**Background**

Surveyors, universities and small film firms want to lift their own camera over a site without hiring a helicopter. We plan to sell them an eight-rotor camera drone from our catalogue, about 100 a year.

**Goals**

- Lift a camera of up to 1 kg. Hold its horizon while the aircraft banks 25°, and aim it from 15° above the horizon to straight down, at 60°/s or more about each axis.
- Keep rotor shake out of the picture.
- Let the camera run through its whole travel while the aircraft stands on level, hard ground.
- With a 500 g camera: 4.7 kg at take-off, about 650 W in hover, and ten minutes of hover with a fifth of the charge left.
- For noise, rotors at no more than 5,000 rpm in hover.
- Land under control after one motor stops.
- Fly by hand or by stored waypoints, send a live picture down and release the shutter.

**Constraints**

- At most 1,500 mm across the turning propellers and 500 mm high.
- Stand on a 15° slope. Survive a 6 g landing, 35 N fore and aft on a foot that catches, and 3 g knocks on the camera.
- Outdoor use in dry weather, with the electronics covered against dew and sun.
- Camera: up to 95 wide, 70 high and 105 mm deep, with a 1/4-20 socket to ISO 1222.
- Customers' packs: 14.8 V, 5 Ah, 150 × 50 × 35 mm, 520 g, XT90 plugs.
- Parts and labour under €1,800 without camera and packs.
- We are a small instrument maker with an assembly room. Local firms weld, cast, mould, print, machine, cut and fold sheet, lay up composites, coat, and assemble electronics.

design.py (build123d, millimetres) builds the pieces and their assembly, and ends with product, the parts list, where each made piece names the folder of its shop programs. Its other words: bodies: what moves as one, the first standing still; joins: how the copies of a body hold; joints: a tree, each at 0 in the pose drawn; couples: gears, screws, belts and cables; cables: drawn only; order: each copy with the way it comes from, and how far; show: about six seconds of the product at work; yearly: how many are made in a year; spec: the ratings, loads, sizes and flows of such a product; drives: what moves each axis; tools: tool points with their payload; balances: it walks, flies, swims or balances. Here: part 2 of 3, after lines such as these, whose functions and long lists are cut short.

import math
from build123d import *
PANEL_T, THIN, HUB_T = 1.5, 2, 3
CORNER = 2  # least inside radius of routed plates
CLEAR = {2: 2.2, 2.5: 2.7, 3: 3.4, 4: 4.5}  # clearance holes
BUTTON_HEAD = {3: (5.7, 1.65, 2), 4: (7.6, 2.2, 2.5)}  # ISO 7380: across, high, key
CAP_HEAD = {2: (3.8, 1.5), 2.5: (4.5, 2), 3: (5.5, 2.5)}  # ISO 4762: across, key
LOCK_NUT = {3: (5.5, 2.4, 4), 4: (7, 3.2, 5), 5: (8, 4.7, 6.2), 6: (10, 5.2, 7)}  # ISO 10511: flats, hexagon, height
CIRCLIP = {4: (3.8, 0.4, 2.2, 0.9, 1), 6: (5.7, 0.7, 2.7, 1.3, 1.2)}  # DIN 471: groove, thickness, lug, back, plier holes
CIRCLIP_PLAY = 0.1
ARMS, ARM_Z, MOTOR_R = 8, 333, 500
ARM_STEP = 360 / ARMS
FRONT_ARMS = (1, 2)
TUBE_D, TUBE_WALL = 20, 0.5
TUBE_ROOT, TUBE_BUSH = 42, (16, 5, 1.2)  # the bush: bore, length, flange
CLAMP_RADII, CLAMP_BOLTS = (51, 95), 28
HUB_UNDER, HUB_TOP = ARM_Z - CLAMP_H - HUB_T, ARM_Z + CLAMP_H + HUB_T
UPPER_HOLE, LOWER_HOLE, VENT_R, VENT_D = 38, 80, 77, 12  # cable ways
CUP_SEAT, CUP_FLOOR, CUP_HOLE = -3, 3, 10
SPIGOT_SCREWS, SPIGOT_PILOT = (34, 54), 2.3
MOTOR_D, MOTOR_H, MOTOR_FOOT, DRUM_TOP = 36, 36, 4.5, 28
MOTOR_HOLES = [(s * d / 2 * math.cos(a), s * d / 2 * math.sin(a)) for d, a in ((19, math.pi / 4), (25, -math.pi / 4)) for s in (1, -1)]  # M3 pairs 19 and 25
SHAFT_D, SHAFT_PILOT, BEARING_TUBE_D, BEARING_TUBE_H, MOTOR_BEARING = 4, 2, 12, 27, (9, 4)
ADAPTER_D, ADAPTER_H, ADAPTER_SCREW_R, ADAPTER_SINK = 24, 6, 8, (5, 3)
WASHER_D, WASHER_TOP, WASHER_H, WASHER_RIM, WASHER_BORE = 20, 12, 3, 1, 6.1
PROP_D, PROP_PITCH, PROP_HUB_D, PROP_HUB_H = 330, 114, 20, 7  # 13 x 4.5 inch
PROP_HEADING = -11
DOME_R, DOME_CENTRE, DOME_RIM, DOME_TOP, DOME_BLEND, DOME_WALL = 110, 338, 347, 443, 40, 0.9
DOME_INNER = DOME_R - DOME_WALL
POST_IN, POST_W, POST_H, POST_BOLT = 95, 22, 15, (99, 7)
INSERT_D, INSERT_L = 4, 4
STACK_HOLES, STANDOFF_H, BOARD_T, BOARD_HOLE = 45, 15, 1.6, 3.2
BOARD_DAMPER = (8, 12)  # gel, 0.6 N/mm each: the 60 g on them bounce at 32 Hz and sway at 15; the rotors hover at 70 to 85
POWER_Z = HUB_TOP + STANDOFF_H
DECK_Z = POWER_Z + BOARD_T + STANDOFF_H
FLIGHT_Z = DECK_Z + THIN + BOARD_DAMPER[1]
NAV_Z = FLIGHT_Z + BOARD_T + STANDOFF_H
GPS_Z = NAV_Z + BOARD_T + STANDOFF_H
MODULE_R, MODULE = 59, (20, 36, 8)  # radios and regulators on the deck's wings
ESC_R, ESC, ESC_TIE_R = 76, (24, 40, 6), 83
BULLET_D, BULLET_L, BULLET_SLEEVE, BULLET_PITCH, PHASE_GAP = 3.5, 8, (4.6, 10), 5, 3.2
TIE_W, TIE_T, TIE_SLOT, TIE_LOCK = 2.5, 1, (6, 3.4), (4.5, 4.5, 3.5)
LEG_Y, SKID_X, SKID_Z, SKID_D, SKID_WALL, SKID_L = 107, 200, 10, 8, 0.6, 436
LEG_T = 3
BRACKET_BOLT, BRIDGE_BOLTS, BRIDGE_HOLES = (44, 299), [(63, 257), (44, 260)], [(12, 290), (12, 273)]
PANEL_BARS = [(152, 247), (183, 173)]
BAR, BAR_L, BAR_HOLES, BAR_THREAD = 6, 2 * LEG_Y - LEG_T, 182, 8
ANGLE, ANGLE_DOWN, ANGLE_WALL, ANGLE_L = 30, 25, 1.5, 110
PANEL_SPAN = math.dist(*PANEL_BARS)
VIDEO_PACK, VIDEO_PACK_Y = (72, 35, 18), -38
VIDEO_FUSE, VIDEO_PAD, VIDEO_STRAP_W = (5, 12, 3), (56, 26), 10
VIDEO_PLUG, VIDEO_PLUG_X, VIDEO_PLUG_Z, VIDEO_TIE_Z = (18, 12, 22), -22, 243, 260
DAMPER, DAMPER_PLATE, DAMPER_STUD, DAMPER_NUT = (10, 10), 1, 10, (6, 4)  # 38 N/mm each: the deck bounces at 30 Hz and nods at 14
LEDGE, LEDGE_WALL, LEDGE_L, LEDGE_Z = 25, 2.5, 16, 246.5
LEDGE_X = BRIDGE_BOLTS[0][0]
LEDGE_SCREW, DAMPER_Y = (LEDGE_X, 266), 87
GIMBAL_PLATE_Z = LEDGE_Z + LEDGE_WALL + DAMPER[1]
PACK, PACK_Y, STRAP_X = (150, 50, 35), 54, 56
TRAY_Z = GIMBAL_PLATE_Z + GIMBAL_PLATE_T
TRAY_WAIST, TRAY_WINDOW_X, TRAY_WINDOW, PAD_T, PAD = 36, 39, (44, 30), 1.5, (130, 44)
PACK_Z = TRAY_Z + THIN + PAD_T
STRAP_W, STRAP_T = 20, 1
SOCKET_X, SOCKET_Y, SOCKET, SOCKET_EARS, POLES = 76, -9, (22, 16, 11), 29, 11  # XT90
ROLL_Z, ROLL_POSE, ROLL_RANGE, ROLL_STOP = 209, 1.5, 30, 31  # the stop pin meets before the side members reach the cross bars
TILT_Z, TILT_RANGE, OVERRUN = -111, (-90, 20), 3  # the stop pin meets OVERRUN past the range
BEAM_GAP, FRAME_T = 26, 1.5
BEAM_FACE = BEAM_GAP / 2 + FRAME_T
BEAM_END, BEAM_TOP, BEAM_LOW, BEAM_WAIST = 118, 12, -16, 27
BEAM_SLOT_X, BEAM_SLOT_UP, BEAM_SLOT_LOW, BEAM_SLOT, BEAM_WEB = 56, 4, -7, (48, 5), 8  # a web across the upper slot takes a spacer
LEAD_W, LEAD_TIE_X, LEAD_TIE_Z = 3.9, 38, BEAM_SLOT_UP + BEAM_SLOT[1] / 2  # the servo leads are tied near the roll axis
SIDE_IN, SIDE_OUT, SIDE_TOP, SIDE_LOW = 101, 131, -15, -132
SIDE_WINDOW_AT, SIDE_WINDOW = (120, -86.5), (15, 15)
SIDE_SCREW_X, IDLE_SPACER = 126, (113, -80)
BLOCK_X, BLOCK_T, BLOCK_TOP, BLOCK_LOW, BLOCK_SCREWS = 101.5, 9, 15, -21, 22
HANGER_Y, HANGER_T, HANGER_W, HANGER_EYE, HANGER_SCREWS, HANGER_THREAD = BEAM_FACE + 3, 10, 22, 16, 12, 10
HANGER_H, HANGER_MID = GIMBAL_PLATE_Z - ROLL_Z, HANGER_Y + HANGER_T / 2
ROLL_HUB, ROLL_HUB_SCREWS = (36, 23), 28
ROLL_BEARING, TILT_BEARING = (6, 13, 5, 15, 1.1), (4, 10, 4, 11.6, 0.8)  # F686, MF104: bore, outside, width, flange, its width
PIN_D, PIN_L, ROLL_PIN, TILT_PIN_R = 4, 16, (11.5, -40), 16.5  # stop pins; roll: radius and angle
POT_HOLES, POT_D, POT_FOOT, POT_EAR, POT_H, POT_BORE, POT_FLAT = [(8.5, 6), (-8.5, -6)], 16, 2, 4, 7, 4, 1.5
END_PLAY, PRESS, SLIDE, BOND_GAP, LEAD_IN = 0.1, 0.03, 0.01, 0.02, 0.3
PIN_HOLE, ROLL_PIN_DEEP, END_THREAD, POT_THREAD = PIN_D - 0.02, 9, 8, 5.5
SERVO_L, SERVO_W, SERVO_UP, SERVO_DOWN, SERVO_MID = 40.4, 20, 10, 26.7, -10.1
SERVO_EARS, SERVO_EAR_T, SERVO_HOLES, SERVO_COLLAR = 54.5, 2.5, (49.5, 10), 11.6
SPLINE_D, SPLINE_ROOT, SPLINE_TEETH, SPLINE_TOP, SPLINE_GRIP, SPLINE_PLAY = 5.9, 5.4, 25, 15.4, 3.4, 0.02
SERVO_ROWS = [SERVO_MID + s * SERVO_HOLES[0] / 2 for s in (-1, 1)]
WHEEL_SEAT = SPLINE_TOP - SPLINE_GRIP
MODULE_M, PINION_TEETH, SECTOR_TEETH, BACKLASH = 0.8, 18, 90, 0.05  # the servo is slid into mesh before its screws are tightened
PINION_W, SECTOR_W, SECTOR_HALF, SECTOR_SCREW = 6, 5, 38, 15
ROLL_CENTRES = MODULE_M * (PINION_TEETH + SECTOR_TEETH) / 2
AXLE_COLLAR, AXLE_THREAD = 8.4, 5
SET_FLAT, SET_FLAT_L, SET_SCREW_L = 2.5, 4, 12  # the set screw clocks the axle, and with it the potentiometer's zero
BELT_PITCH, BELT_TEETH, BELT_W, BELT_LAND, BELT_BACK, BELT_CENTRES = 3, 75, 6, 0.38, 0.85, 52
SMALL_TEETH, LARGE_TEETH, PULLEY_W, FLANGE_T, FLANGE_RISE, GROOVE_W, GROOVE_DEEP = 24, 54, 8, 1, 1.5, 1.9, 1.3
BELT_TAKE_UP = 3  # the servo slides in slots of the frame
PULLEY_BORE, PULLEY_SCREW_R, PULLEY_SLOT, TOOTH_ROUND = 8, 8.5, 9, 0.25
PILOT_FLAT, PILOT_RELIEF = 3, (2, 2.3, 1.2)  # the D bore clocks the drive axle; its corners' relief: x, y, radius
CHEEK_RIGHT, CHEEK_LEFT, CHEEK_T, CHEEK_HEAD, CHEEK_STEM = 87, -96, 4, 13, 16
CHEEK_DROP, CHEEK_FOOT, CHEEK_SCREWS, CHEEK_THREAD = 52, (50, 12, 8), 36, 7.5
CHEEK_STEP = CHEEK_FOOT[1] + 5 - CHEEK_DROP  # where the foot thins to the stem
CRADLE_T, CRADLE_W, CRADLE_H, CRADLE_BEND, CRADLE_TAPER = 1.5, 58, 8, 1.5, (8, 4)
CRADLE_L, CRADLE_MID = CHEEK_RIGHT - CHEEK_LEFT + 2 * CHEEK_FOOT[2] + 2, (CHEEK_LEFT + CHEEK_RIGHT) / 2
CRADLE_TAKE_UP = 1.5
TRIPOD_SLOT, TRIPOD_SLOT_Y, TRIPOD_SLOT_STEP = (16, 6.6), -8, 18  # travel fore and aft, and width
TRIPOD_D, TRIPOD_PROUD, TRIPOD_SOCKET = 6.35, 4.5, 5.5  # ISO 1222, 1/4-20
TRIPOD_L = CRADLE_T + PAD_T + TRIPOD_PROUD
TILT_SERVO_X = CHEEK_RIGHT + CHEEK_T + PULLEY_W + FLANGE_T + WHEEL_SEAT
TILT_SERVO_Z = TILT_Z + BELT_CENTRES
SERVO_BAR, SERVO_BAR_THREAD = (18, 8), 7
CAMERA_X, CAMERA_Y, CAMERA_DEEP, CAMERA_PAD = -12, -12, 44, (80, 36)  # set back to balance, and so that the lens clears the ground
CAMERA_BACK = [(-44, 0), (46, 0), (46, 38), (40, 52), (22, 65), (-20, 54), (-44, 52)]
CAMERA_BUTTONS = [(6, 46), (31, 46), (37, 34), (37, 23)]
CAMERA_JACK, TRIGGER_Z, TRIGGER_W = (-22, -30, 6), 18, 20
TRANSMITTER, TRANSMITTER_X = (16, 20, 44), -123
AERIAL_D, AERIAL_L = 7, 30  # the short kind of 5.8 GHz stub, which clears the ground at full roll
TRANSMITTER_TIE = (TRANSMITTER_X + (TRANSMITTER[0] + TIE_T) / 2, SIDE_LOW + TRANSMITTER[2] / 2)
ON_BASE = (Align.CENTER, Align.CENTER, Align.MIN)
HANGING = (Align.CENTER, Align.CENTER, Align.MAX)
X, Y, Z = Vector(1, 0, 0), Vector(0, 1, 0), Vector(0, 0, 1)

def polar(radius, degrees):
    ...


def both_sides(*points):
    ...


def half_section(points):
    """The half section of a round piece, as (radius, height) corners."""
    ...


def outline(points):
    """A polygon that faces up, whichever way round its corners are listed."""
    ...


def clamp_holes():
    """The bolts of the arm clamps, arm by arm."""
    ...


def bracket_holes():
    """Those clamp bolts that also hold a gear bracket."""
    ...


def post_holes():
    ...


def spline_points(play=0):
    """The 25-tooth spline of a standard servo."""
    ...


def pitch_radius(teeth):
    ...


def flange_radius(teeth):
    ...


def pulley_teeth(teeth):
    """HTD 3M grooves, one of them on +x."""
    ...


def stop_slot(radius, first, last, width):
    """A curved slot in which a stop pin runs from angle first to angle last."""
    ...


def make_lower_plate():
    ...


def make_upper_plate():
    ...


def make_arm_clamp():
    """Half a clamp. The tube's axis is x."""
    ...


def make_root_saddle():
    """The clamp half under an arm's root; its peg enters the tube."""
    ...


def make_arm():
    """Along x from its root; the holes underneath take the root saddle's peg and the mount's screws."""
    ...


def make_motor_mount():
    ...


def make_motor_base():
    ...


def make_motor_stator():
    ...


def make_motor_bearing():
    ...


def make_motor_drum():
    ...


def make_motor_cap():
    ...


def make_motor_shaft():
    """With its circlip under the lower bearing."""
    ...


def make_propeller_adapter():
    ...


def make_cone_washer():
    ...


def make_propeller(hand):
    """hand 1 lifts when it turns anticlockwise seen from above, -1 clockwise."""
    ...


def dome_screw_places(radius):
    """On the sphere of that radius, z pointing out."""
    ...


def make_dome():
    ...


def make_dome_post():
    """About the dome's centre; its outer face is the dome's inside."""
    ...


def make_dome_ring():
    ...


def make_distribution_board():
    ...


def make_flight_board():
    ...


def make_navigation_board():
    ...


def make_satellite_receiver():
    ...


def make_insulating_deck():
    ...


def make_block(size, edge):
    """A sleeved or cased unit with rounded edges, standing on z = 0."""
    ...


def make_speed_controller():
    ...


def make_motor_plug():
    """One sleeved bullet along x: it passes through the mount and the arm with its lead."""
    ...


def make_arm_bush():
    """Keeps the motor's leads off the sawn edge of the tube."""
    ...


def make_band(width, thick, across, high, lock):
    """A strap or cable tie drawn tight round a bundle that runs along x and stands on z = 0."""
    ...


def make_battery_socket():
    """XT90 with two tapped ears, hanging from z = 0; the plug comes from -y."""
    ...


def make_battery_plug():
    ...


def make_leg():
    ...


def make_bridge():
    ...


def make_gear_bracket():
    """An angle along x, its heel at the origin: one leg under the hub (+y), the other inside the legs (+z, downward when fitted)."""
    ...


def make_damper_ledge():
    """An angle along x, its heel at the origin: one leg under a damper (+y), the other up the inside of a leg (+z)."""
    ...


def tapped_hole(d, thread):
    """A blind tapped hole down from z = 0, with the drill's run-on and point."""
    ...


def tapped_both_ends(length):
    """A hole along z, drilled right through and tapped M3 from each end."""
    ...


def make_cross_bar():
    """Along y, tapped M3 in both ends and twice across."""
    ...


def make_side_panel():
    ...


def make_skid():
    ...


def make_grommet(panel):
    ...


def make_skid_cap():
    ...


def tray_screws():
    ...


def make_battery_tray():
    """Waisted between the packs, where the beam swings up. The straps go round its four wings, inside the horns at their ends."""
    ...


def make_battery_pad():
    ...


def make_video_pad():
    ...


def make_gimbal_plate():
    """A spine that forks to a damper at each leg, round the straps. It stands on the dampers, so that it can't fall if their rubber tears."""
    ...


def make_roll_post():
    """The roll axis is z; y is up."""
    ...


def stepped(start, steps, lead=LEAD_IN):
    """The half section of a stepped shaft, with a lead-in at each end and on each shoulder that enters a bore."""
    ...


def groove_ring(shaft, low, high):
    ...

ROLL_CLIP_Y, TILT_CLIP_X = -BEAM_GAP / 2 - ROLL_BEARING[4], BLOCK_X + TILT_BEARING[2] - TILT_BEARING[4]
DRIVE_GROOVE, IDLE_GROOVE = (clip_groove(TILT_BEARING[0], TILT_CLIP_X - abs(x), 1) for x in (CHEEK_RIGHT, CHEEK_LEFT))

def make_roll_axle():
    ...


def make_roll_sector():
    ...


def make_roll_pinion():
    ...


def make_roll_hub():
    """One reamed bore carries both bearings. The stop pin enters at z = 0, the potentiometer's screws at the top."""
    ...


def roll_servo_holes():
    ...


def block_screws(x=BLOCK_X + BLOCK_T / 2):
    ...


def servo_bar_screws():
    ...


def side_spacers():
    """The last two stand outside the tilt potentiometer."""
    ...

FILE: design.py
def frame_plate(rim=0):
    """Beam and side members in one, so that one cut places both tilt bearings. rim: how far the upper edge rises over the roll servo."""
    left, right = (row - ROLL_CENTRES for row in SERVO_ROWS)
    hump = [(right + 6, BEAM_TOP), (right, BEAM_TOP + rim), (left, BEAM_TOP + rim), (left - 6, BEAM_TOP)] if rim else []
    edge = [(BEAM_WAIST, -BEAM_TOP), (BEAM_WAIST + 5, BEAM_LOW), (SIDE_IN, BEAM_LOW), (SIDE_IN, SIDE_LOW), (SIDE_OUT, SIDE_LOW), (SIDE_OUT, SIDE_TOP),
            (BEAM_END, SIDE_TOP), (BEAM_END, BEAM_TOP)]
    with BuildSketch() as frame:
        add(outline(edge + hump + [(-x, y) for x, y in edge[::-1]]))
        fillet(frame.vertices(), 3)
        Circle(ROLL_BEARING[3] / 2 + 0.1, mode=Mode.SUBTRACT)
        with Locations((BEAM_SLOT_X, BEAM_SLOT_LOW)):
            SlotOverall(*BEAM_SLOT, mode=Mode.SUBTRACT)
        with Locations((BEAM_SLOT_X, BEAM_SLOT_UP)), GridLocations((BEAM_SLOT[0] + BEAM_WEB) / 2, 0, 2, 1):
            SlotOverall((BEAM_SLOT[0] - BEAM_WEB) / 2, BEAM_SLOT[1], mode=Mode.SUBTRACT)
        with Locations(*both_sides((ROLL_HUB_SCREWS / 2, 0), *block_screws()), *roll_servo_holes(), *side_spacers()):
            Circle(CLEAR[3] / 2, mode=Mode.SUBTRACT)
        with Locations(*servo_bar_screws()):
            SlotCenterToCenter(BELT_TAKE_UP, CLEAR[3], rotation=90, mode=Mode.SUBTRACT)
        with Locations(SIDE_WINDOW_AT):
            RectangleRounded(*SIDE_WINDOW, 3, mode=Mode.SUBTRACT)
    return frame.sketch


def make_rear_frame():
    with BuildPart() as frame:
        extrude(frame_plate(), FRAME_T)
        with Locations(*POT_HOLES):
            Hole(CLEAR[2] / 2)
    return frame.part


def make_front_frame():
    with BuildPart() as frame:
        with BuildSketch():
            add(frame_plate(3))
            with Locations((SERVO_MID - ROLL_CENTRES, 0)):
                RectangleRounded(SERVO_L + 0.8, SERVO_W + 0.8, CORNER, mode=Mode.SUBTRACT)
            with Locations((SERVO_MID - ROLL_CENTRES + SERVO_L / 2, 0)):  # passes the servo's lead
                Circle(2.5, mode=Mode.SUBTRACT)
            with Locations(polar(*ROLL_PIN)):
                Circle(CLEAR[PIN_D] / 2, mode=Mode.SUBTRACT)
            with Locations(TRANSMITTER_TIE):
                Circle(TIE_SLOT[1] / 2, mode=Mode.SUBTRACT)
        extrude(amount=FRAME_T)
    return frame.part


def make_beam_spacer():
    with BuildPart() as spacer:
        Cylinder(BAR / 2, BEAM_GAP)
        add(tapped_both_ends(BEAM_GAP), mode=Mode.SUBTRACT)
    return spacer.part


# ================================================================ Gimbal: tilt

def make_bearing_block():
    """The tilt axis is z, pointing away from the cradle; y is up."""
    with BuildPart() as block:
        with BuildSketch():
            with Locations((0, (BLOCK_TOP + BLOCK_LOW) / 2)):
                Rectangle(BEAM_GAP, BLOCK_TOP - BLOCK_LOW)
            Circle((TILT_BEARING[1] + BOND_GAP) / 2, mode=Mode.SUBTRACT)
            with Locations(*POT_HOLES):
                Circle(1, mode=Mode.SUBTRACT)
            with Locations((0, -TILT_PIN_R)):
                Circle(PIN_HOLE / 2, mode=Mode.SUBTRACT)
        extrude(amount=BLOCK_T)
        chamfer(block.edges().filter_by(GeomType.CIRCLE).group_by(SortBy.RADIUS)[-1], LEAD_IN)
        with Locations((0, 0, BLOCK_T / 2)), GridLocations(0, BLOCK_SCREWS, 1, 2):
            add(tapped_both_ends(BEAM_GAP), rotation=(0, 90, 0), mode=Mode.SUBTRACT)
    return block.part


def make_servo_bar():
    """The servo's ear bears on the face x = 0; the frame's screws enter along z."""
    with BuildPart() as bar:
        Box(*SERVO_BAR, BEAM_GAP, align=(Align.MIN, Align.CENTER, Align.MIN))
        with Locations((SIDE_SCREW_X - TILT_SERVO_X, 0, BEAM_GAP / 2)):
            add(tapped_both_ends(BEAM_GAP), mode=Mode.SUBTRACT)
        with Locations(*[Plane((0, 0, (BEAM_GAP + side * SERVO_HOLES[1]) / 2), z_dir=-X) for side in (1, -1)]):
            add(tapped_hole(3, SERVO_BAR_THREAD), mode=Mode.SUBTRACT)
    return bar.part


def make_small_pulley():
    with BuildPart() as pulley:
        extrude(pulley_teeth(SMALL_TEETH), PULLEY_W)
        Cylinder(flange_radius(SMALL_TEETH), FLANGE_T, align=ON_BASE)
        extrude(outline(spline_points(SPLINE_PLAY)), SPLINE_GRIP, mode=Mode.SUBTRACT)
        Hole(CLEAR[3] / 2)
    return pulley.part


def keyed_bore():
    x, y, radius = PILOT_RELIEF
    with BuildSketch() as bore:
        Circle(PULLEY_BORE / 2)
        split(bisect_by=Plane.YZ.offset(PILOT_FLAT), keep=Keep.BOTTOM)
        with Locations((x, y), (x, -y)):
            Circle(radius)
    return bore.sketch


def make_large_pulley():
    """Its flange lies on the cheek, opposite the small pulley's. The stop pin runs in the lower slot."""
    with BuildPart() as pulley:
        extrude(pulley_teeth(LARGE_TEETH), PULLEY_W)
        Cylinder(flange_radius(LARGE_TEETH), FLANGE_T, align=ON_BASE)
        with BuildSketch():
            add(keyed_bore())
            with PolarLocations(0, 2):
                add(stop_slot(TILT_PIN_R, -90 - TILT_RANGE[1] - OVERRUN, -90 - TILT_RANGE[0] + OVERRUN, PULLEY_SLOT))
            with PolarLocations(PULLEY_SCREW_R, 3, -90):
                Circle(1.5)
        extrude(amount=PULLEY_W, dir=Z, mode=Mode.SUBTRACT)
    return pulley.part


def belt_point(s, out):
    """s along the pitch line from the far side of the small pulley, and out beyond it. The large pulley lies on +x."""
    small, large = pitch_radius(SMALL_TEETH), pitch_radius(LARGE_TEETH)
    leave = math.acos((large - small) / BELT_CENTRES)
    run = BELT_CENTRES * math.sin(leave)
    side, s = math.copysign(1, s), abs(s)
    if s <= small * leave + run:
        angle, straight = min(s / small, leave), max(s - small * leave, 0)
        return -(small + out) * math.cos(angle) + straight * math.sin(leave), side * ((small + out) * math.sin(angle) + straight * math.cos(leave))
    angle = leave + (s - small * leave - run) / large
    return BELT_CENTRES - (large + out) * math.cos(angle), side * (large + out) * math.sin(angle)


def belt_loop(out):
    small, large = pitch_radius(SMALL_TEETH) + out, pitch_radius(LARGE_TEETH) + out
    normal = 180 - math.degrees(math.acos((large - small) / BELT_CENTRES))
    (ax, ay), (bx, by) = polar(small, normal), polar(large, normal)
    with BuildSketch() as loop:
        with BuildLine():
            ThreePointArc((ax, ay), (-small, 0), (ax, -ay))
            Line((ax, -ay), (BELT_CENTRES + bx, -by))
            ThreePointArc((BELT_CENTRES + bx, -by), (BELT_CENTRES + large, 0), (BELT_CENTRES + bx, by))
            Line((BELT_CENTRES + bx, by), (ax, ay))
        make_face()
    return loop.sketch


def make_tilt_belt():
    with BuildPart() as belt:
        with BuildSketch():
            add(belt_loop(BELT_BACK))
            add(belt_loop(-BELT_LAND), mode=Mode.SUBTRACT)
            with Locations(*[belt_point(BELT_PITCH * (k - BELT_TEETH // 2), -BELT_LAND - 0.35) for k in range(BELT_TEETH)]):
                Circle(0.85)
        extrude(amount=BELT_W / 2, both=True)
    return belt.part


def make_cheek():
    """The tilt axis is z, pointing away from the camera; y is up."""
    long, high, thick = CHEEK_FOOT
    with BuildPart() as cheek:
        with BuildSketch() as shape:
            Circle(CHEEK_HEAD)
            Rectangle(CHEEK_STEM, CHEEK_DROP, align=(Align.CENTER, Align.MAX))
            with Locations((0, high / 2 - CHEEK_DROP)):
                Rectangle(long, high)
            fillet(shape.vertices().filter_by(lambda v: 1 - CHEEK_DROP < v.Y < -1), 5)
            Circle(TILT_BEARING[0] / 2, mode=Mode.SUBTRACT)
            with PolarLocations(PULLEY_SCREW_R, 3, -90):
                Circle(CLEAR[3] / 2, mode=Mode.SUBTRACT)
        extrude(amount=thick)
        with Locations((0, CHEEK_STEP, CHEEK_T)):
            Box(long, 2 * CHEEK_DROP, thick, align=(Align.CENTER, Align.MIN, Align.MIN), mode=Mode.SUBTRACT)
        with Locations(*[Plane((side * CHEEK_SCREWS / 2, -CHEEK_DROP, thick / 2), z_dir=-Y) for side in (1, -1)]):
            add(tapped_hole(3, CHEEK_THREAD), mode=Mode.SUBTRACT)
    return cheek.part


def drive_axle_steps():
    """From the right cheek's inner face outward: press seat, pulley's pilot, shoulder, journal."""
    bore, face = TILT_BEARING[0], BLOCK_X - TILT_BEARING[4] - CHEEK_RIGHT
    return 0, [(bore + PRESS, CHEEK_T), (PULLEY_BORE - 0.03, CHEEK_T + PULLEY_W - 1), (bore + 1.8, face - END_PLAY), (bore - SLIDE, BLOCK_X + BLOCK_T + POT_H + 0.5 - CHEEK_RIGHT)]


def make_drive_axle():
    start, steps = drive_axle_steps()
    with BuildPart() as axle:
        revolve(half_section(stepped(start, steps)))
        with Locations((POT_FLAT, 0, steps[-1][1])):
            Box(POT_BORE, POT_BORE, POT_H, align=(Align.MIN, Align.CENTER, Align.MAX), mode=Mode.SUBTRACT)
        split(bisect_by=Plane.YZ.offset(PILOT_FLAT - 2 * SLIDE), keep=Keep.BOTTOM)
        add(groove_ring(TILT_BEARING[0], *DRIVE_GROOVE), mode=Mode.SUBTRACT)
    return axle.part


def idle_axle_steps():
    bore, face = TILT_BEARING[0], BLOCK_X - TILT_BEARING[4] + CHEEK_LEFT
    return 0, [(bore + PRESS, CHEEK_T), (bore + 1.6, face - END_PLAY), (bore - SLIDE, face + TILT_BEARING[2] + 2)]


def make_idle_axle():
    with BuildPart() as axle:
        revolve(half_section(stepped(*idle_axle_steps())))
        add(groove_ring(TILT_BEARING[0], *IDLE_GROOVE), mode=Mode.SUBTRACT)
    return axle.part


def cradle_screws():
    return [(x, side * CHEEK_SCREWS / 2) for x in (CHEEK_RIGHT + CHEEK_FOOT[2] / 2, CHEEK_LEFT - CHEEK_FOOT[2] / 2) for side in (1, -1)]


def tripod_slots():
    with BuildSketch() as slots:
        with GridLocations(TRIPOD_SLOT_STEP, 0, 3, 1):
            SlotCenterToCenter(*TRIPOD_SLOT, rotation=90)
    return slots.sketch


def cradle_openings():
    with BuildSketch() as openings:
        with Locations((CAMERA_X, TRIPOD_SLOT_Y)):
            add(tripod_slots())
        with Locations((CRADLE_MID, 0)), GridLocations(134, 24, 2, 2):
            SlotOverall(36, 14)
        with Locations(*cradle_screws()):
            SlotCenterToCenter(CRADLE_TAKE_UP, CLEAR[3])
    return openings.sketch


def flange_tapers(edge):
    """What is cut off both ends of a flange whose edge lies at that y."""
    long, deep = CRADLE_TAPER
    with BuildSketch() as corners:
        with Locations((CRADLE_MID, edge)), GridLocations(CRADLE_L, 0, 2, 1):
            Polygon((long, 0), (0, deep), (-long, 0), (0, -deep), align=None)
    return corners.sketch


def make_camera_tray():
    """A shallow channel, its flanges down: stiff enough to keep the two tilt axles in line."""
    with BuildPart() as tray:
        with BuildSketch(Plane.YZ.offset(CRADLE_MID)):
            with Locations((0, CRADLE_T - CRADLE_H)):
                RectangleRounded(CRADLE_W, 2 * CRADLE_H, CRADLE_BEND + CRADLE_T)
                RectangleRounded(CRADLE_W - 2 * CRADLE_T, 2 * (CRADLE_H - CRADLE_T), CRADLE_BEND, mode=Mode.SUBTRACT)
                Rectangle(CRADLE_W, CRADLE_H, align=(Align.CENTER, Align.MAX), mode=Mode.SUBTRACT)
        extrude(amount=CRADLE_L / 2, both=True)
        extrude(cradle_openings(), CRADLE_T, mode=Mode.SUBTRACT)
        extrude(Plane.XZ * flange_tapers(CRADLE_T - CRADLE_H), CRADLE_W, both=True, mode=Mode.SUBTRACT)
    return tray.part


def make_camera_pad():
    with BuildPart() as pad:
        with BuildSketch():
            RectangleRounded(*CAMERA_PAD, 4)
            add(tripod_slots(), mode=Mode.SUBTRACT)
        extrude(amount=PAD_T)
    return pad.part


# ================================================================ Bought units of the gimbal

def make_servo_case():
    with BuildPart() as case:
        with BuildSketch(Plane.XY.offset(-SERVO_DOWN)), Locations((SERVO_MID, 0)):
            RectangleRounded(SERVO_L, SERVO_W, 1.5)
        extrude(amount=SERVO_UP + SERVO_DOWN)
        with BuildSketch(), Locations((SERVO_MID, 0)):
            RectangleRounded(SERVO_EARS, SERVO_W, 1.5)
            with GridLocations(*SERVO_HOLES, 2, 2):
                Circle(CLEAR[3] / 2, mode=Mode.SUBTRACT)  # brass eyelets
        extrude(amount=SERVO_EAR_T)
        with BuildSketch():
            Circle(6.5)
            with Locations((-8, 0)):
                Circle(5)
        extrude(amount=SERVO_COLLAR)
        with Locations((0, 0, SERVO_COLLAR)):
            Hole(SPLINE_D / 2 + 0.1, 4)
    return case.part


def make_servo_output():
    with BuildPart() as output:
        with Locations((0, 0, SERVO_COLLAR)):
            Cylinder(SPLINE_D / 2, 4, align=HANGING)
        with BuildSketch(Plane.XY.offset(SERVO_COLLAR)):
            add(outline(spline_points()))
        extrude(amount=SPLINE_TOP - SERVO_COLLAR)
        with Locations((0, 0, SPLINE_TOP)):
            Hole(1.5, 6)
    return output.part


def make_potentiometer_body():
    with BuildPart() as body:
        with BuildSketch(Plane.XY.offset(POT_FOOT)):
            SlotCenterPoint((0, 0), POT_HOLES[0], 4.4)
        extrude(amount=POT_EAR - POT_FOOT)
        with Locations((0, 0, POT_FOOT)):
            Cylinder(POT_D / 2, POT_H - POT_FOOT, align=ON_BASE)
        with Locations(*POT_HOLES):
            Cylinder(2, POT_FOOT, align=ON_BASE)
            Hole(CLEAR[2] / 2)
        Hole(POT_BORE - 0.95)
        with Locations((0, 0, (POT_FOOT + POT_H) / 2)):
            Cylinder(POT_D / 2 - 1.5, 2.6, mode=Mode.SUBTRACT)
    return body.part


def make_potentiometer_rotor():
    """Its D bore grips the axle, so that the feedback has no lost motion."""
    with BuildPart() as rotor:
        with Locations((0, 0, (POT_FOOT + POT_H) / 2)):
            Cylinder(POT_BORE - 1, POT_H - POT_FOOT)
            Cylinder(POT_D / 2 - 2, 2)  # wiper disc
        with BuildSketch():
            Circle((POT_BORE - SLIDE - PRESS) / 2)
            with Locations((POT_FLAT - PRESS / 2, 0)):
                Rectangle(1, POT_BORE, align=(Align.MIN, Align.CENTER), mode=Mode.SUBTRACT)
        extrude(amount=POT_H, mode=Mode.SUBTRACT)
    return rotor.part


def make_outer_ring(bore, outside, width, flange, lip):
    """The flange lies under z = 0."""
    race = (bore + 0.32 * (outside - bore)) / 2 + 0.05
    with BuildPart() as ring:
        revolve(half_section([(race, -lip), (flange / 2, -lip), (flange / 2, 0), (outside / 2, 0), (outside / 2, width - lip - 0.2),
                              (outside / 2 - 0.2, width - lip), (race, width - lip)]))
    return ring.part


def make_inner_ring(bore, outside, width, flange, lip):
    with BuildPart() as ring:
        with Locations((0, 0, -lip)):
            Cylinder((bore + 0.32 * (outside - bore)) / 2, width, align=ON_BASE)
        Hole(bore / 2)
    return ring.part


def make_camera():
    """Stands on its tripod socket, the lens toward +y."""
    with BuildPart() as camera:
        with BuildSketch(Plane.XZ) as back:
            add(outline(CAMERA_BACK))
            fillet(back.vertices(), 7)
        extrude(amount=CAMERA_DEEP / 2, both=True)
        fillet(camera.faces().filter_by(Axis.Y).edges(), 4)
        for z, wide, long in ((50, 50, 60), (63, 42, 56), (70, 28, 44)):  # viewfinder hump
            with BuildSketch(Plane.XY.offset(z)), Locations((0, 4)):
                RectangleRounded(wide, long, 8)
        loft()
        with BuildSketch(Plane.XY.offset(2)), Locations((31, 22)):  # grip
            RectangleRounded(24, 30, 10)
        extrude(amount=42)
        with Locations(Plane((0, 0, 31), z_dir=Y)):  # lens with its rings
            for radius, start, end in ((26, 18, 72), (28, 34, 52), (27.5, 58, 68)):
                with Locations((0, 0, start)):
                    Cylinder(radius, end - start, align=ON_BASE)
            with Locations((0, 0, 72)):
                Cone(17, 23, 4, align=HANGING, mode=Mode.SUBTRACT)
        with BuildSketch(Plane.XZ.offset(CAMERA_DEEP / 2 - 1)), Locations((-25, 31)):  # battery
            RectangleRounded(27, 40, 9)
        extrude(amount=12, taper=8)
        with BuildSketch(Plane.XZ.offset(CAMERA_DEEP / 2)), Locations((11, 24)):  # screen
            RectangleRounded(35, 36, 2)
        extrude(amount=2)
        with BuildSketch(Plane.XZ.offset(CAMERA_DEEP / 2 - 1)):
            with Locations(*CAMERA_BUTTONS):
                Circle(2.5)
            with Locations((36, 13)), GridLocations(0, 4, 1, 3):  # thumb ribs
                SlotOverall(9, 2)
            with Locations((-9, 26)):  # battery catch
                RectangleRounded(3, 7, 1)
        extrude(amount=2.5)
        with BuildSketch(Plane.XY.offset(42)), Locations((CAMERA_BACK[0][0], -12)):  # strap lug
            RectangleRounded(6, 10, 2)
            Rectangle(3, 6, mode=Mode.SUBTRACT)
        extrude(amount=4)
        with Locations((-33, 0, 50)):  # mode dial
            Cylinder(7, 6, align=ON_BASE)
        with Locations(Plane(CAMERA_JACK, z_dir=Y)):  # video jack
            Cylinder(4, 12, align=ON_BASE)
        Cylinder(TRIPOD_D / 2, TRIPOD_SOCKET, align=ON_BASE, mode=Mode.SUBTRACT)
        with Locations(Plane((CAMERA_BACK[1][0], 0, TRIGGER_Z), z_dir=X)):  # 3.5 remote jack
            Hole(1.75, 11)
    return camera.part


def make_shutter_trigger():
    """Plugs into the camera's side; z points away from it."""
    with BuildPart() as trigger:
        for z, wide, high, up in ((0, TRIGGER_W, 26, 0), (12, TRIGGER_W, 24, 2), (23, 14, 10, 4)):
            with BuildSketch(Plane.XY.offset(z)), Locations((0, up)):
                RectangleRounded(wide, high, 4)
        loft(ruled=True)
        with Locations(Plane((0, 10, 9), z_dir=Y)):
            Cylinder(3, 6, align=ON_BASE)
        Cylinder(1.75, 10, align=HANGING)
    return trigger.part


def make_camera_screw():
    with BuildPart() as screw:
        Cylinder(8, 4, align=ON_BASE)
        with PolarLocations(8.3, 16):
            Hole(0.8)
        Cylinder(TRIPOD_D / 2, TRIPOD_L, align=HANGING)
    return screw.part


def make_video_transmitter():
    with BuildPart() as transmitter:
        add(make_block(TRANSMITTER, 1.5))
        with BuildPart(mode=Mode.PRIVATE) as aerial:
            r = AERIAL_D / 2
            revolve(half_section([(0, 0), (0, -AERIAL_L), (r - 1.5, -AERIAL_L), (r, 2 - AERIAL_L), (r + 0.5, -14), (r - 0.7, -13), (r - 0.7, -9), (r + 0.5, -8), (r + 0.5, 0)]))
        with Locations((-2, 0)):
            add(aerial.part)
    return transmitter.part


# ================================================================ Standard parts

def make_button_screw(d, length):
    across, high, key = BUTTON_HEAD[d]
    with BuildPart() as screw:
        with BuildSketch(Plane.XZ):
            with BuildLine():
                Polyline((0.22 * across, high), (0, high), (0, -length), (0.38 * d, -length), (d / 2, 0.12 * d - length), (d / 2, 0), (across / 2, 0), (across / 2, 0.15 * high))
                RadiusArc((across / 2, 0.15 * high), (0.22 * across, high), -0.6 * across)
            make_face()
        revolve()
        with BuildSketch(Plane.XY.offset(high)):
            RegularPolygon(key / 2, 6, major_radius=False)
        extrude(amount=-0.6 * high, mode=Mode.SUBTRACT)
    return screw.part


def make_cap_screw(d, length):
    across, key = CAP_HEAD[d]
    with BuildPart() as screw:
        Cylinder(across / 2, d, align=ON_BASE)
        Cylinder(d / 2, length, align=HANGING)
        with BuildSketch(Plane.XY.offset(d)):
            RegularPolygon(key / 2, 6, major_radius=False)
        extrude(amount=-0.55 * d, mode=Mode.SUBTRACT)
    return screw.part


def make_set_screw():
    """M4, flat point."""
    with BuildPart() as screw:
        Cylinder(2, SET_SCREW_L, align=HANGING)
        chamfer(screw.edges().sort_by(Axis.Z)[0], 0.5)
        with BuildSketch():
            RegularPolygon(1, 6, major_radius=False)
        extrude(amount=-2.3, mode=Mode.SUBTRACT)
    return screw.part


def make_tapping_screw():
    """2.9 x 6.5, pan head."""
    with BuildPart() as screw:
        revolve(half_section([(0, -6.5), (0.3, -6.5), (1.45, -4.2), (1.45, 0), (2.75, 0), (2.75, 1.4), (1.8, 2.4), (0, 2.4)]))
        with Locations((0, 0, 2.4)), PolarLocations(0, 2, 0, 180):
            Box(3, 0.7, 2.6, mode=Mode.SUBTRACT)
    return screw.part


def make_lock_nut(d):
    flats, hexagon, high = LOCK_NUT[d]
    with BuildPart() as nut:
        with BuildSketch():
            RegularPolygon(flats / 2, 6, major_radius=False)
        extrude(amount=hexagon)
        with Locations((0, 0, hexagon)):
            Cone(0.47 * flats, 0.4 * flats, high - hexagon, align=ON_BASE)
        Hole(d / 2)
    return nut.part


def make_insert():
    with BuildPart() as insert:
        Cylinder(INSERT_D / 2, INSERT_L, align=HANGING)
        Hole(1.5)
    return insert.part

def make_standoff(stud):
    """Nylon, M3; with a stud below, or tapped right through."""
    with BuildPart() as standoff:
        with BuildSketch():
            RegularPolygon(2.75, 6, major_radius=False)
        extrude(amount=STANDOFF_H)
        with Locations((0, 0, STANDOFF_H)):
            Hole(1.5, 8 if stud else STANDOFF_H)
        if stud:
            Cylinder(1.5, stud, align=HANGING)
    return standoff.part


def make_stop_pin():
    with BuildPart() as pin:
        Cylinder(PIN_D / 2, PIN_L, align=ON_BASE)
        chamfer(pin.edges().filter_by(GeomType.CIRCLE), 0.3)
    return pin.part


def make_circlip(shaft):
    groove, thick, lug, back, hole = CIRCLIP[shaft]
    inner, gap = groove / 2, groove / 4
    with BuildPart() as clip:
        with BuildSketch():
            with Locations((0, 0.2 * back)):  # the ring thins toward its lugs
                Circle(inner + 0.8 * back)
            with Locations((0, -inner / 3)):
                Rectangle(gap + 3.6 * hole, inner + lug, align=(Align.CENTER, Align.MAX))
            Circle(inner + lug, mode=Mode.INTERSECT)
            Circle(inner, mode=Mode.SUBTRACT)
            Rectangle(gap, 2 * shaft, align=(Align.CENTER, Align.MAX), mode=Mode.SUBTRACT)
            with Locations(*both_sides((gap / 2 + 0.9 * hole, -inner - lug / 2))):
                Circle(hole / 2, mode=Mode.SUBTRACT)
        extrude(amount=thick)
    return clip.part


def make_gimbal_damper_plate():
    with BuildPart() as plate:
        Cylinder(DAMPER[0] / 2 - 0.3, DAMPER_PLATE, align=ON_BASE)
        Cylinder(2, DAMPER_STUD, align=HANGING)
    return plate.part


def make_gimbal_damper_foot():
    with BuildPart() as foot:
        Cylinder(DAMPER[0] / 2 - 0.3, DAMPER_PLATE, align=ON_BASE)
        Cylinder(DAMPER_NUT[0] / 2, DAMPER_NUT[1], align=ON_BASE)
        Hole(2)
    return foot.part


def make_gimbal_damper():
    with BuildPart() as rubber:
        with Locations((0, 0, DAMPER[1] / 2)):
            Cylinder(DAMPER[0] / 2, DAMPER[1] - 2 * DAMPER_PLATE)
        Cylinder(DAMPER_NUT[0] / 2, DAMPER_NUT[1], align=ON_BASE, mode=Mode.SUBTRACT)
    return rubber.part


def make_board_damper_stud():
    with BuildPart() as stud:
        Cylinder(BOARD_DAMPER[0] / 2 - 0.2, 1, align=ON_BASE)
        Cylinder(1.5, 8, align=HANGING)
    return stud.part


def make_board_damper():
    with BuildPart() as rubber:
        with Locations((0, 0, BOARD_DAMPER[1] / 2)):
            Cylinder(BOARD_DAMPER[0] / 2, BOARD_DAMPER[1] - 2)
    return rubber.part


# ================================================================ Places

def at(point, z_dir, x_dir=None):
    """A place with its z along z_dir; a screw's head looks that way."""
    return Plane(point, x_dir=x_dir, z_dir=z_dir).location


def upright(y):
    """A flat piece stood up across the aircraft, its underside at y and its thickness toward the rear."""
    return at((0, y, 0), -Y, X)


def across(x, z, side=1):
    """On an axis along x at that height, z pointing to that side and y up."""
    return at((x, 0, z), side * X, side * Y)


def facing(points, y, frame=Location()):
    """Screws through the front and the rear face, at (x, height) points."""
    return [frame * at((x, side * y, z), side * Y) for side in (1, -1) for x, z in points]


FLIP, HALF_TURN = Rot(180, 0, 0), Rot(0, 0, 180)
TWICE = [Location(), HALF_TURN]
ARM_AT = [Pos(0, 0, ARM_Z) * Rot(0, 0, ARM_STEP * (k + 0.5)) for k in range(ARMS)]
MOUNT_AT = [arm * Pos(MOTOR_R, 0) for arm in ARM_AT]
MOTOR_AT = [mount * Pos(0, 0, CUP_SEAT) for mount in MOUNT_AT]
PROP_AT = [Pos(motor.position) * Pos(0, 0, MOTOR_H + ADAPTER_H) * Rot(0, 0, PROP_HEADING) for motor in MOTOR_AT]
RING_AT = [arm * Pos(0, 0, HUB_TOP - ARM_Z) for arm in ARM_AT]  # on the upper plate, over each arm
DOME_AT = Pos(0, 0, DOME_CENTRE)
STACK_AT = list(GridLocations(STACK_HOLES, STACK_HOLES, 2, 2))
WING_AT = [Rot(0, 0, 90 * k) * Pos(MODULE_R, 0, DECK_Z + THIN) for k in range(4)]
SERVO_VENT, SHUTTER_VENT = polar(VENT_R, -ARM_STEP), polar(VENT_R, -3 * ARM_STEP)
HUB_BOLTS = [hole for hole in clamp_holes() if hole not in bracket_holes()]
SOCKET_AT = [turn * Pos(SOCKET_X, SOCKET_Y, HUB_UNDER) * HALF_TURN for turn in TWICE]
PACK_AT = [turn * Pos(0, PACK_Y, PACK_Z) for turn in TWICE]
PANEL_SLOPE = math.degrees(math.atan2(PANEL_BARS[0][1] - PANEL_BARS[1][1], PANEL_BARS[1][0] - PANEL_BARS[0][0]))
PANEL_AT = [turn * Pos(PANEL_BARS[0][0], 0, PANEL_BARS[0][1]) * Rot(0, PANEL_SLOPE, 0) * Pos(PANEL_SPAN / 2, 0, BAR / 2) for turn in TWICE]
VIDEO_PACK_AT = PANEL_AT[1] * Pos(0, -VIDEO_PACK_Y, PANEL_T + PAD_T)
VIDEO_FUSE_AT = VIDEO_PACK_AT * at((-VIDEO_PACK[0] / 2, 0, VIDEO_PACK[2] / 2), -X, Z)
VIDEO_PLUG_AT = Pos(VIDEO_PLUG_X, (VIDEO_PLUG[1] - LEG_T) / 2 - LEG_Y, VIDEO_PLUG_Z)
LEDGE_AT = [at((x, side * BAR_L / 2, LEDGE_Z), Z, -side * X) for side in (1, -1) for x in (LEDGE_X, -LEDGE_X)]
DAMPER_AT = [ledge * Pos(0, BAR_L / 2 - DAMPER_Y, LEDGE_WALL) for ledge in LEDGE_AT]
PIVOT = Pos(0, 0, ROLL_Z)  # the roll axis, on the airframe
FRAME = PIVOT * Rot(0, -ROLL_POSE, 0)  # the same, on the roll frame
ROLL_BEARING_AT = [FRAME * at((0, side * BEAM_GAP / 2, 0), -side * Y) for side in (1, -1)]
TILT_BEARING_AT = [FRAME * across(side * BLOCK_X, TILT_Z, side) for side in (1, -1)]
SERVO_AT = [FRAME * at((-ROLL_CENTRES, BEAM_FACE, 0), Y, X), FRAME * at((TILT_SERVO_X, 0, TILT_SERVO_Z), -X, -Z)]
ROLL_RATIO = SECTOR_TEETH / PINION_TEETH
OUTPUT_AT = [SERVO_AT[0] * Rot(0, 0, 180 / PINION_TEETH - ROLL_RATIO * ROLL_POSE), SERVO_AT[1]]
POT_AT = [FRAME * upright(-BEAM_FACE), FRAME * across(BLOCK_X + BLOCK_T, TILT_Z)]
CHEEK_AT = [FRAME * across(CHEEK_RIGHT, TILT_Z), FRAME * across(CHEEK_LEFT, TILT_Z, -1)]
CRADLE_AT = FRAME * Pos(0, 0, TILT_Z - CHEEK_DROP - CRADLE_T)
CAMERA_AT = CRADLE_AT * Pos(CAMERA_X, CAMERA_Y, CRADLE_T + PAD_T)
TRANSMITTER_AT = FRAME * Pos(TRANSMITTER_X, (BEAM_GAP - TRANSMITTER[1]) / 2, SIDE_LOW)
SIDE_SCREWS = [*both_sides(*block_screws()), *servo_bar_screws(), *side_spacers()]

if __name__ == "__main__":
    m3x5, m3x6, m3x8, m3x10, m3x12, m3x35 = (make_button_screw(3, length) for length in (5, 6, 8, 10, 12, 35))
    m4x6, m4x16, m3_nut, m6_nut = make_button_screw(4, 6), make_button_screw(4, 16), make_lock_nut(3), make_lock_nut(6)
    m2x10, m25x8, m3x25, m3x40 = (make_cap_screw(*size) for size in ((2, 10), (2.5, 8), (3, 25), (3, 40)))
    tapping_screw, insert, stop_pin, tilt_clip = make_tapping_screw(), make_insert(), make_stop_pin(), make_circlip(TILT_BEARING[0])
    clamp, saddle, tube, mount, adapter, washer = make_arm_clamp(), make_root_saddle(), make_arm(), make_motor_mount(), make_propeller_adapter(), make_cone_washer()
    base, stator, motor_bearing, drum, cap, shaft = make_motor_base(), make_motor_stator(), make_motor_bearing(), make_motor_drum(), make_motor_cap(), make_motor_shaft()
    propeller_ccw, propeller_cw = make_propeller(1), make_propeller(-1)
    dome_post, controller, bullet_plug, module = make_dome_post(), make_speed_controller(), make_motor_plug(), make_block(MODULE, 1.5)
    controller_tie = make_band(TIE_W, TIE_T, ESC[1], ESC[2] + HUB_T, TIE_LOCK)
    standoff, stud_standoff, board_damper, board_stud = make_standoff(0), make_standoff(8), make_board_damper(), make_board_damper_stud()
    leg, bridge, bracket, ledge, bar, panel = make_leg(), make_bridge(), make_gear_bracket(), make_damper_ledge(), make_cross_bar(), make_side_panel()
    skid, grommet, skid_cap, hub_grommet, arm_bush = make_skid(), make_grommet(LEG_T), make_skid_cap(), make_grommet(HUB_T), make_arm_bush()
    pack, pack_pad, socket, plug = make_block(PACK, 4), make_battery_pad(), make_battery_socket(), make_battery_plug()
    strap = make_band(STRAP_W, STRAP_T, PACK[1], THIN + PAD_T + PACK[2], (STRAP_W + 4, 10, 2.5))
    video_strap = make_band(VIDEO_STRAP_W, STRAP_T, VIDEO_PACK[1], PANEL_T + PAD_T + VIDEO_PACK[2], (VIDEO_STRAP_W + 4, 8, 2.5))
    connector_tie = make_band(TIE_W, TIE_T, VIDEO_PLUG[0], THIN + VIDEO_PLUG[1], TIE_LOCK)
    transmitter_tie = make_band(TIE_W, TIE_T, TRANSMITTER[0], TRANSMITTER[1] + FRAME_T, TIE_LOCK)
    damper, damper_plate, damper_foot = make_gimbal_damper(), make_gimbal_damper_plate(), make_gimbal_damper_foot()
    beam_spacer, block, servo_bar, cheek = make_beam_spacer(), make_bearing_block(), make_servo_bar(), make_cheek()
    servo_case, servo_output, pot_body, pot_rotor = make_servo_case(), make_servo_output(), make_potentiometer_body(), make_potentiometer_rotor()
    roll_outer, roll_inner, tilt_outer, tilt_inner = (make(*size) for size in (ROLL_BEARING, TILT_BEARING) for make in (make_outer_ring, make_inner_ring))

    assembly = Compound(children=[
        Pos(0, 0, HUB_UNDER) * make_lower_plate(),  # Lower plate
        Pos(0, 0, HUB_TOP - HUB_T) * make_upper_plate(),  # Upper plate
        *[arm * Pos(CLAMP_RADII[0], 0) * FLIP * saddle for arm in ARM_AT],  # Root saddle
        *[arm * Pos(CLAMP_RADII[1], 0) * FLIP * clamp for arm in ARM_AT],  # Arm clamp
        *[arm * Pos(r, 0) * clamp for arm in ARM_AT for r in CLAMP_RADII],  # Arm clamp
        *[Pos(x, y, HUB_UNDER) * FLIP * m3x35 for x, y in HUB_BOLTS],  # Clamp bolt
        *[Pos(x, y, HUB_TOP) * m3_nut for x, y in HUB_BOLTS],  # Clamp nut
        *[Pos(x, y, HUB_UNDER - ANGLE_WALL) * FLIP * m3x40 for x, y in bracket_holes()],  # Bracket bolt
        *[Pos(x, y, HUB_TOP) * m3_nut for x, y in bracket_holes()],  # Bracket nut
        *[arm * Pos(TUBE_ROOT, 0) * tube for k, arm in enumerate(ARM_AT) if k not in FRONT_ARMS],  # Arm
        *[ARM_AT[k] * Pos(TUBE_ROOT, 0) * tube for k in FRONT_ARMS],  # Front arm
        *[arm * Pos(TUBE_ROOT, 0) * arm_bush for arm in ARM_AT],  # Arm bush
        *[Pos(*vent, z) * hub_grommet for z in (HUB_UNDER + HUB_T / 2, HUB_TOP - HUB_T / 2) for vent in (SERVO_VENT, SHUTTER_VENT)],  # Hub grommet
        *[place * mount for place in MOUNT_AT],  # Motor mount
        *[place * Pos(-x, 0, -TUBE_D / 2) * FLIP * tapping_screw for place in MOUNT_AT for x in SPIGOT_SCREWS],  # Mount screw
        *[place * base for place in MOTOR_AT],  # Motor base
        *[place * stator for place in MOTOR_AT],  # Motor stator
        *[place * Pos(0, 0, z) * motor_bearing for place in MOTOR_AT for z in (0, BEARING_TUBE_H - MOTOR_BEARING[1])],  # Motor bearing
        *[place * drum for place in MOTOR_AT],  # Motor drum
        *[place * cap for place in MOTOR_AT],  # Motor cap
        *[place * shaft for place in MOTOR_AT],  # Motor shaft
        *[place * Pos(x, y, -CUP_FLOOR) * FLIP * m3x6 for place in MOTOR_AT for x, y in MOTOR_HOLES],  # Motor screw
        *[place * Pos(0, 0, MOTOR_H) * adapter for place in MOTOR_AT],  # Propeller adapter
        *[place * Pos(*polar(ADAPTER_SCREW_R, 120 * k), MOTOR_H + ADAPTER_H - ADAPTER_SINK[1]) * m25x8 for place in MOTOR_AT for k in range(3)],  # Adapter screw
        *[place * propeller_ccw for place in PROP_AT[0::2]],  # Propeller CCW
        *[place * propeller_cw for place in PROP_AT[1::2]],  # Propeller CW
        *[place * Pos(0, 0, PROP_HUB_H) * washer for place in PROP_AT],  # Cone washer
        *[place * Pos(0, 0, PROP_HUB_H + WASHER_H) * m6_nut for place in PROP_AT],  # Propeller nut

        DOME_AT * make_dome(),  # Dome
        *[DOME_AT * Rot(0, 0, 90 * k) * dome_post for k in range(4)],  # Dome post
        *[DOME_AT * place * insert for place in dome_screw_places(DOME_INNER - 0.05)],  # Dome insert
        *[DOME_AT * place * m3x6 for place in dome_screw_places(DOME_R)],  # Dome screw
        Pos(0, 0, HUB_TOP + POST_H) * make_dome_ring(),  # Dome ring
        *[Pos(x, y, HUB_TOP + POST_H + THIN) * m3x25 for x, y in post_holes()],  # Ring bolt
        *[Pos(x, y, HUB_TOP - HUB_T) * FLIP * m3_nut for x, y in post_holes()],  # Ring nut

        *[place * Pos(ESC_R, 0) * controller for place in RING_AT],  # Speed controller
        *[place * Pos(ESC_TIE_R, 0, -HUB_T) * controller_tie for place in RING_AT],  # Controller tie
        *[place * Pos(ESC_R - ESC[0] / 2, side * BULLET_PITCH, ESC[2] / 2) * bullet_plug for place in RING_AT for side in (-1, 0, 1)],  # Motor plug
        *[place * Pos(0, 0, HUB_TOP - HUB_T) * FLIP * m3x8 for place in STACK_AT],  # Stack screw
        *[place * Pos(0, 0, GPS_Z + BOARD_T) * m3x8 for place in STACK_AT],  # Stack screw
        *[place * Pos(0, 0, z) * standoff for z in (HUB_TOP, FLIGHT_Z + BOARD_T) for place in STACK_AT],  # Standoff
        *[place * Pos(0, 0, z + BOARD_T) * stud_standoff for z in (POWER_Z, NAV_Z) for place in STACK_AT],  # Stud standoff
        Pos(0, 0, POWER_Z) * make_distribution_board(),  # Distribution board
        Pos(0, 0, DECK_Z) * make_insulating_deck(),  # Insulating deck
        *[place * Pos(0, 0, DECK_Z + THIN) * board_damper for place in STACK_AT],  # Board damper
        *[place * end * board_stud for place in STACK_AT for end in (Pos(0, 0, DECK_Z + THIN), Pos(0, 0, FLIGHT_Z) * FLIP)],  # Board damper stud
        Pos(0, 0, FLIGHT_Z) * make_flight_board(),  # Flight board
        Pos(0, 0, NAV_Z) * make_navigation_board(),  # Navigation board
        Pos(0, 0, GPS_Z) * make_satellite_receiver(),  # Satellite receiver
        WING_AT[0] * module,  # Servo regulator
        WING_AT[1] * module,  # Radio receiver
        WING_AT[2] * module,  # Logic regulator
        WING_AT[3] * module,  # Telemetry radio

        *[turn * Pos(0, BAR_L / 2, HUB_UNDER) * FLIP * bracket for turn in TWICE],  # Gear bracket
        *[Pos(0, side * LEG_Y) * turn * upright(LEG_T / 2) * leg for side in (1, -1) for turn in TWICE],  # Leg
        *[upright(y) * bridge for y in (LEG_Y + LEG_T / 2 + THIN, -LEG_Y - LEG_T / 2)],  # Bridge
        *[place * m3x12 for place in facing(both_sides(BRACKET_BOLT), BAR_L / 2 + LEG_T + THIN)],  # Gear bolt
        *[place * FLIP * m3_nut for place in facing(both_sides(BRACKET_BOLT), BAR_L / 2 - ANGLE_WALL)],  # Gear nut
        *[place * ledge for place in LEDGE_AT],  # Damper ledge
        *[place * FLIP * m3x5 for place in facing(both_sides(LEDGE_SCREW), BAR_L / 2 - LEDGE_WALL)],  # Ledge screw
        *[place * m3x12 for bolt in BRIDGE_BOLTS for place in facing(both_sides(bolt), BAR_L / 2 + LEG_T + THIN)],  # Bridge bolt
        *[place * FLIP * m3_nut for bolt, under in zip(BRIDGE_BOLTS, (LEDGE_WALL, 0)) for place in facing(both_sides(bolt), BAR_L / 2 - under)],  # Bridge nut
        *[place * Pos(side * PANEL_SPAN / 2, 0, -BAR / 2) * bar for place in PANEL_AT for side in (-1, 1)],  # Cross bar
        *[place * m3x10 for place in facing(both_sides(*PANEL_BARS), BAR_L / 2 + LEG_T)],  # Panel bar screw
        *[place * panel for place in PANEL_AT],  # Side panel
        *[place * spot * Pos(0, 0, PANEL_T) * m3x8 for place in PANEL_AT for spot in GridLocations(PANEL_SPAN, BAR_HOLES, 2, 2)],  # Panel screw
        *[at((x, 0, z), Y) * skid for x, z in both_sides((SKID_X, SKID_Z))],  # Skid
        *[place * grommet for place in facing(both_sides((SKID_X, SKID_Z)), LEG_Y)],  # Skid grommet
        *[place * skid_cap for place in facing(both_sides((SKID_X, SKID_Z)), SKID_L / 2)],  # Skid cap
        Pos(0, 0, TRAY_Z) * make_battery_tray(),  # Battery tray
        *[Pos(x, y, TRAY_Z + THIN) * m3x8 for x, y in tray_screws()],  # Tray screw
        *[place * Pos(0, 0, -PAD_T) * pack_pad for place in PACK_AT],  # Battery pad
        *[place * pack for place in PACK_AT],  # Flight battery
        *[place * Pos(x, 0, PACK[2]) * FLIP * strap for place in PACK_AT for x in (STRAP_X, -STRAP_X)],  # Battery strap
        *[place * socket for place in SOCKET_AT],  # Battery socket
        *[place * Pos(side * SOCKET_EARS / 2, 0, HUB_T) * m3x8 for place in SOCKET_AT for side in (1, -1)],  # Socket screw
        *[place * Pos(0, -SOCKET[1]) * plug for place in SOCKET_AT],  # Battery plug
        VIDEO_PACK_AT * make_block(VIDEO_PACK, 4),  # Video battery
        VIDEO_FUSE_AT * make_block(VIDEO_FUSE, 1),  # Video fuse
        VIDEO_PACK_AT * Pos(0, 0, -PAD_T) * make_video_pad(),  # Video pad
        VIDEO_PACK_AT * Pos(0, 0, -PAD_T - PANEL_T) * video_strap,  # Video battery strap
        VIDEO_PLUG_AT * make_block(VIDEO_PLUG, 2),  # Video connector
        at((VIDEO_PLUG_X, -BAR_L / 2 - LEG_T - THIN, VIDEO_TIE_Z), Y, Z) * connector_tie,  # Video connector tie

        *[place * damper for place in DAMPER_AT],  # Gimbal damper
        *[place * Pos(0, 0, DAMPER[1]) * FLIP * damper_plate for place in DAMPER_AT],  # Gimbal damper plate
        *[place * damper_foot for place in DAMPER_AT],  # Gimbal damper foot
        *[place * Pos(0, 0, -LEDGE_WALL) * FLIP * m4x6 for place in DAMPER_AT],  # Damper screw
        Pos(0, 0, GIMBAL_PLATE_Z) * make_gimbal_plate(),  # Gimbal plate
        PIVOT * upright(HANGER_Y + HANGER_T) * make_roll_post(),  # Roll post
        *[Pos(x, y, TRAY_Z) * m4x16 for x, y in both_sides((HANGER_SCREWS / 2, HANGER_MID))],  # Post screw
        PIVOT * at((0, 0, 0), Y, -X) * make_roll_axle(),  # Roll axle
        PIVOT * at((-SET_FLAT - SET_SCREW_L, HANGER_MID, 0), -X) * make_set_screw(),  # Axle set screw
        PIVOT * at((0, HANGER_Y + HANGER_T, 0), Y, -X) * make_roll_sector(),  # Roll sector
        PIVOT * at((0, HANGER_Y + HANGER_T + SECTOR_W, SECTOR_SCREW), Y) * m3x12,  # Sector screw
        PIVOT * at((0, HANGER_Y + HANGER_T + SECTOR_W, 0), Y) * make_lock_nut(AXLE_THREAD),  # Axle nut
        PIVOT * at((0, ROLL_CLIP_Y - CIRCLIP_PLAY, 0), -Y, X) * make_circlip(ROLL_BEARING[0]),  # Axle clip
        *[place * roll_outer for place in ROLL_BEARING_AT],  # Roll bearing outer ring
        *[place * roll_inner for place in ROLL_BEARING_AT],  # Roll bearing inner ring
        FRAME * upright(BEAM_GAP / 2) * make_roll_hub(),  # Roll hub
        FRAME * upright(BEAM_GAP / 2 + PIN_L - ROLL_PIN_DEEP + 1) * Pos(*polar(*ROLL_PIN)) * stop_pin,  # Stop pin
        FRAME * upright(BEAM_FACE) * make_front_frame(),  # Front frame
        FRAME * upright(-BEAM_GAP / 2) * make_rear_frame(),  # Rear frame
        FRAME * Pos(LEAD_TIE_X, (FRAME_T + LEAD_W) / 2 - BEAM_FACE, LEAD_TIE_Z) * make_band(TIE_W, TIE_T, FRAME_T + LEAD_W, BEAM_TOP - LEAD_TIE_Z, TIE_LOCK),  # Servo lead tie
        *[place * m3x8 for place in facing(both_sides((ROLL_HUB_SCREWS / 2, 0)), BEAM_FACE, FRAME)],  # Hub screw
        *[FRAME * at((x, 0, z), Y) * beam_spacer for x, z in roll_servo_holes()],  # Beam spacer
        *[FRAME * at((x, -BEAM_FACE, z), -Y) * m3x8 for x, z in roll_servo_holes()],  # Beam screw
        *[place * servo_case for place in SERVO_AT],  # Servo case
        *[place * servo_output for place in OUTPUT_AT],  # Servo output
        *[FRAME * at((x, BEAM_FACE + SERVO_EAR_T, z), Y) * m3x10 for x, z in roll_servo_holes()],  # Roll servo screw
        OUTPUT_AT[0] * Pos(0, 0, WHEEL_SEAT) * make_roll_pinion(),  # Roll pinion
        *[place * Pos(0, 0, WHEEL_SEAT + width) * m3x8 for place, width in zip(OUTPUT_AT, (PINION_W, PULLEY_W))],  # Spline screw
        *[place * pot_body for place in POT_AT],  # Potentiometer body
        *[place * pot_rotor for place in (PIVOT * upright(-BEAM_FACE) * HALF_TURN, POT_AT[1])],  # Potentiometer rotor
        *[place * Pos(x, y, POT_EAR) * m2x10 for place in POT_AT for x, y in POT_HOLES],  # Potentiometer screw

        *[FRAME * at((x, 0, z), Y) * beam_spacer for x, z in side_spacers()],  # Beam spacer
        *[place * m3x8 for place in facing(SIDE_SCREWS, BEAM_FACE, FRAME)],  # Side screw
        *[place * block for place in TILT_BEARING_AT],  # Bearing block
        *[place * tilt_outer for place in TILT_BEARING_AT],  # Tilt bearing outer ring
        *[place * tilt_inner for place in TILT_BEARING_AT],  # Tilt bearing inner ring
        TILT_BEARING_AT[0] * Pos(0, -TILT_PIN_R, BLOCK_T - PIN_L) * stop_pin,  # Stop pin
        *[FRAME * Pos(TILT_SERVO_X, 0, z) * upright(BEAM_GAP / 2) * servo_bar for x, z in servo_bar_screws()],  # Servo bar
        *[SERVO_AT[1] * Pos(SERVO_MID, 0, SERVO_EAR_T) * spot * m3x8 for spot in GridLocations(*SERVO_HOLES, 2, 2)],  # Tilt servo screw
        OUTPUT_AT[1] * Pos(0, 0, WHEEL_SEAT) * make_small_pulley(),  # Small pulley
        SERVO_AT[1] * Pos(0, 0, WHEEL_SEAT + (PULLEY_W + FLANGE_T) / 2) * make_tilt_belt(),  # Tilt belt
        CHEEK_AT[0] * Pos(0, 0, CHEEK_T) * make_large_pulley(),  # Large pulley
        *[CHEEK_AT[0] * spot * FLIP * m3x10 for spot in PolarLocations(PULLEY_SCREW_R, 3, -90)],  # Pulley screw
        *[place * cheek for place in CHEEK_AT],  # Cheek
        CHEEK_AT[0] * make_drive_axle(),  # Drive axle
        CHEEK_AT[1] * make_idle_axle(),  # Idle axle
        *[FRAME * across(side * (TILT_CLIP_X + CIRCLIP_PLAY), TILT_Z, side) * tilt_clip for side in (1, -1)],  # Tilt clip
        CRADLE_AT * make_camera_tray(),  # Camera tray
        *[CRADLE_AT * Pos(x, y) * FLIP * m3x8 for x, y in cradle_screws()],  # Cradle screw
        CRADLE_AT * Pos(CAMERA_X, TRIPOD_SLOT_Y, CRADLE_T) * make_camera_pad(),  # Camera pad
        CAMERA_AT * make_camera(),  # Camera
        CAMERA_AT * across(CAMERA_BACK[1][0], TRIGGER_Z) * make_shutter_trigger(),  # Shutter trigger
        CRADLE_AT * Pos(CAMERA_X, CAMERA_Y) * FLIP * make_camera_screw(),  # Camera screw
        TRANSMITTER_AT * make_video_transmitter(),  # Video transmitter
        TRANSMITTER_AT * at((0, -TRANSMITTER[1] / 2, TRANSMITTER[2] / 2), Y, Z) * transmitter_tie,  # Transmitter tie
    ])


# ================================================================ Pieces

LAMINATE, BLACK, ANODISED = "phenolic laminate", "#1d1e20 plastic", "black anodised"
MOTOR = "brushless outrunner motor 2814, 700 KV, 14.8 V 25 A 370 W"
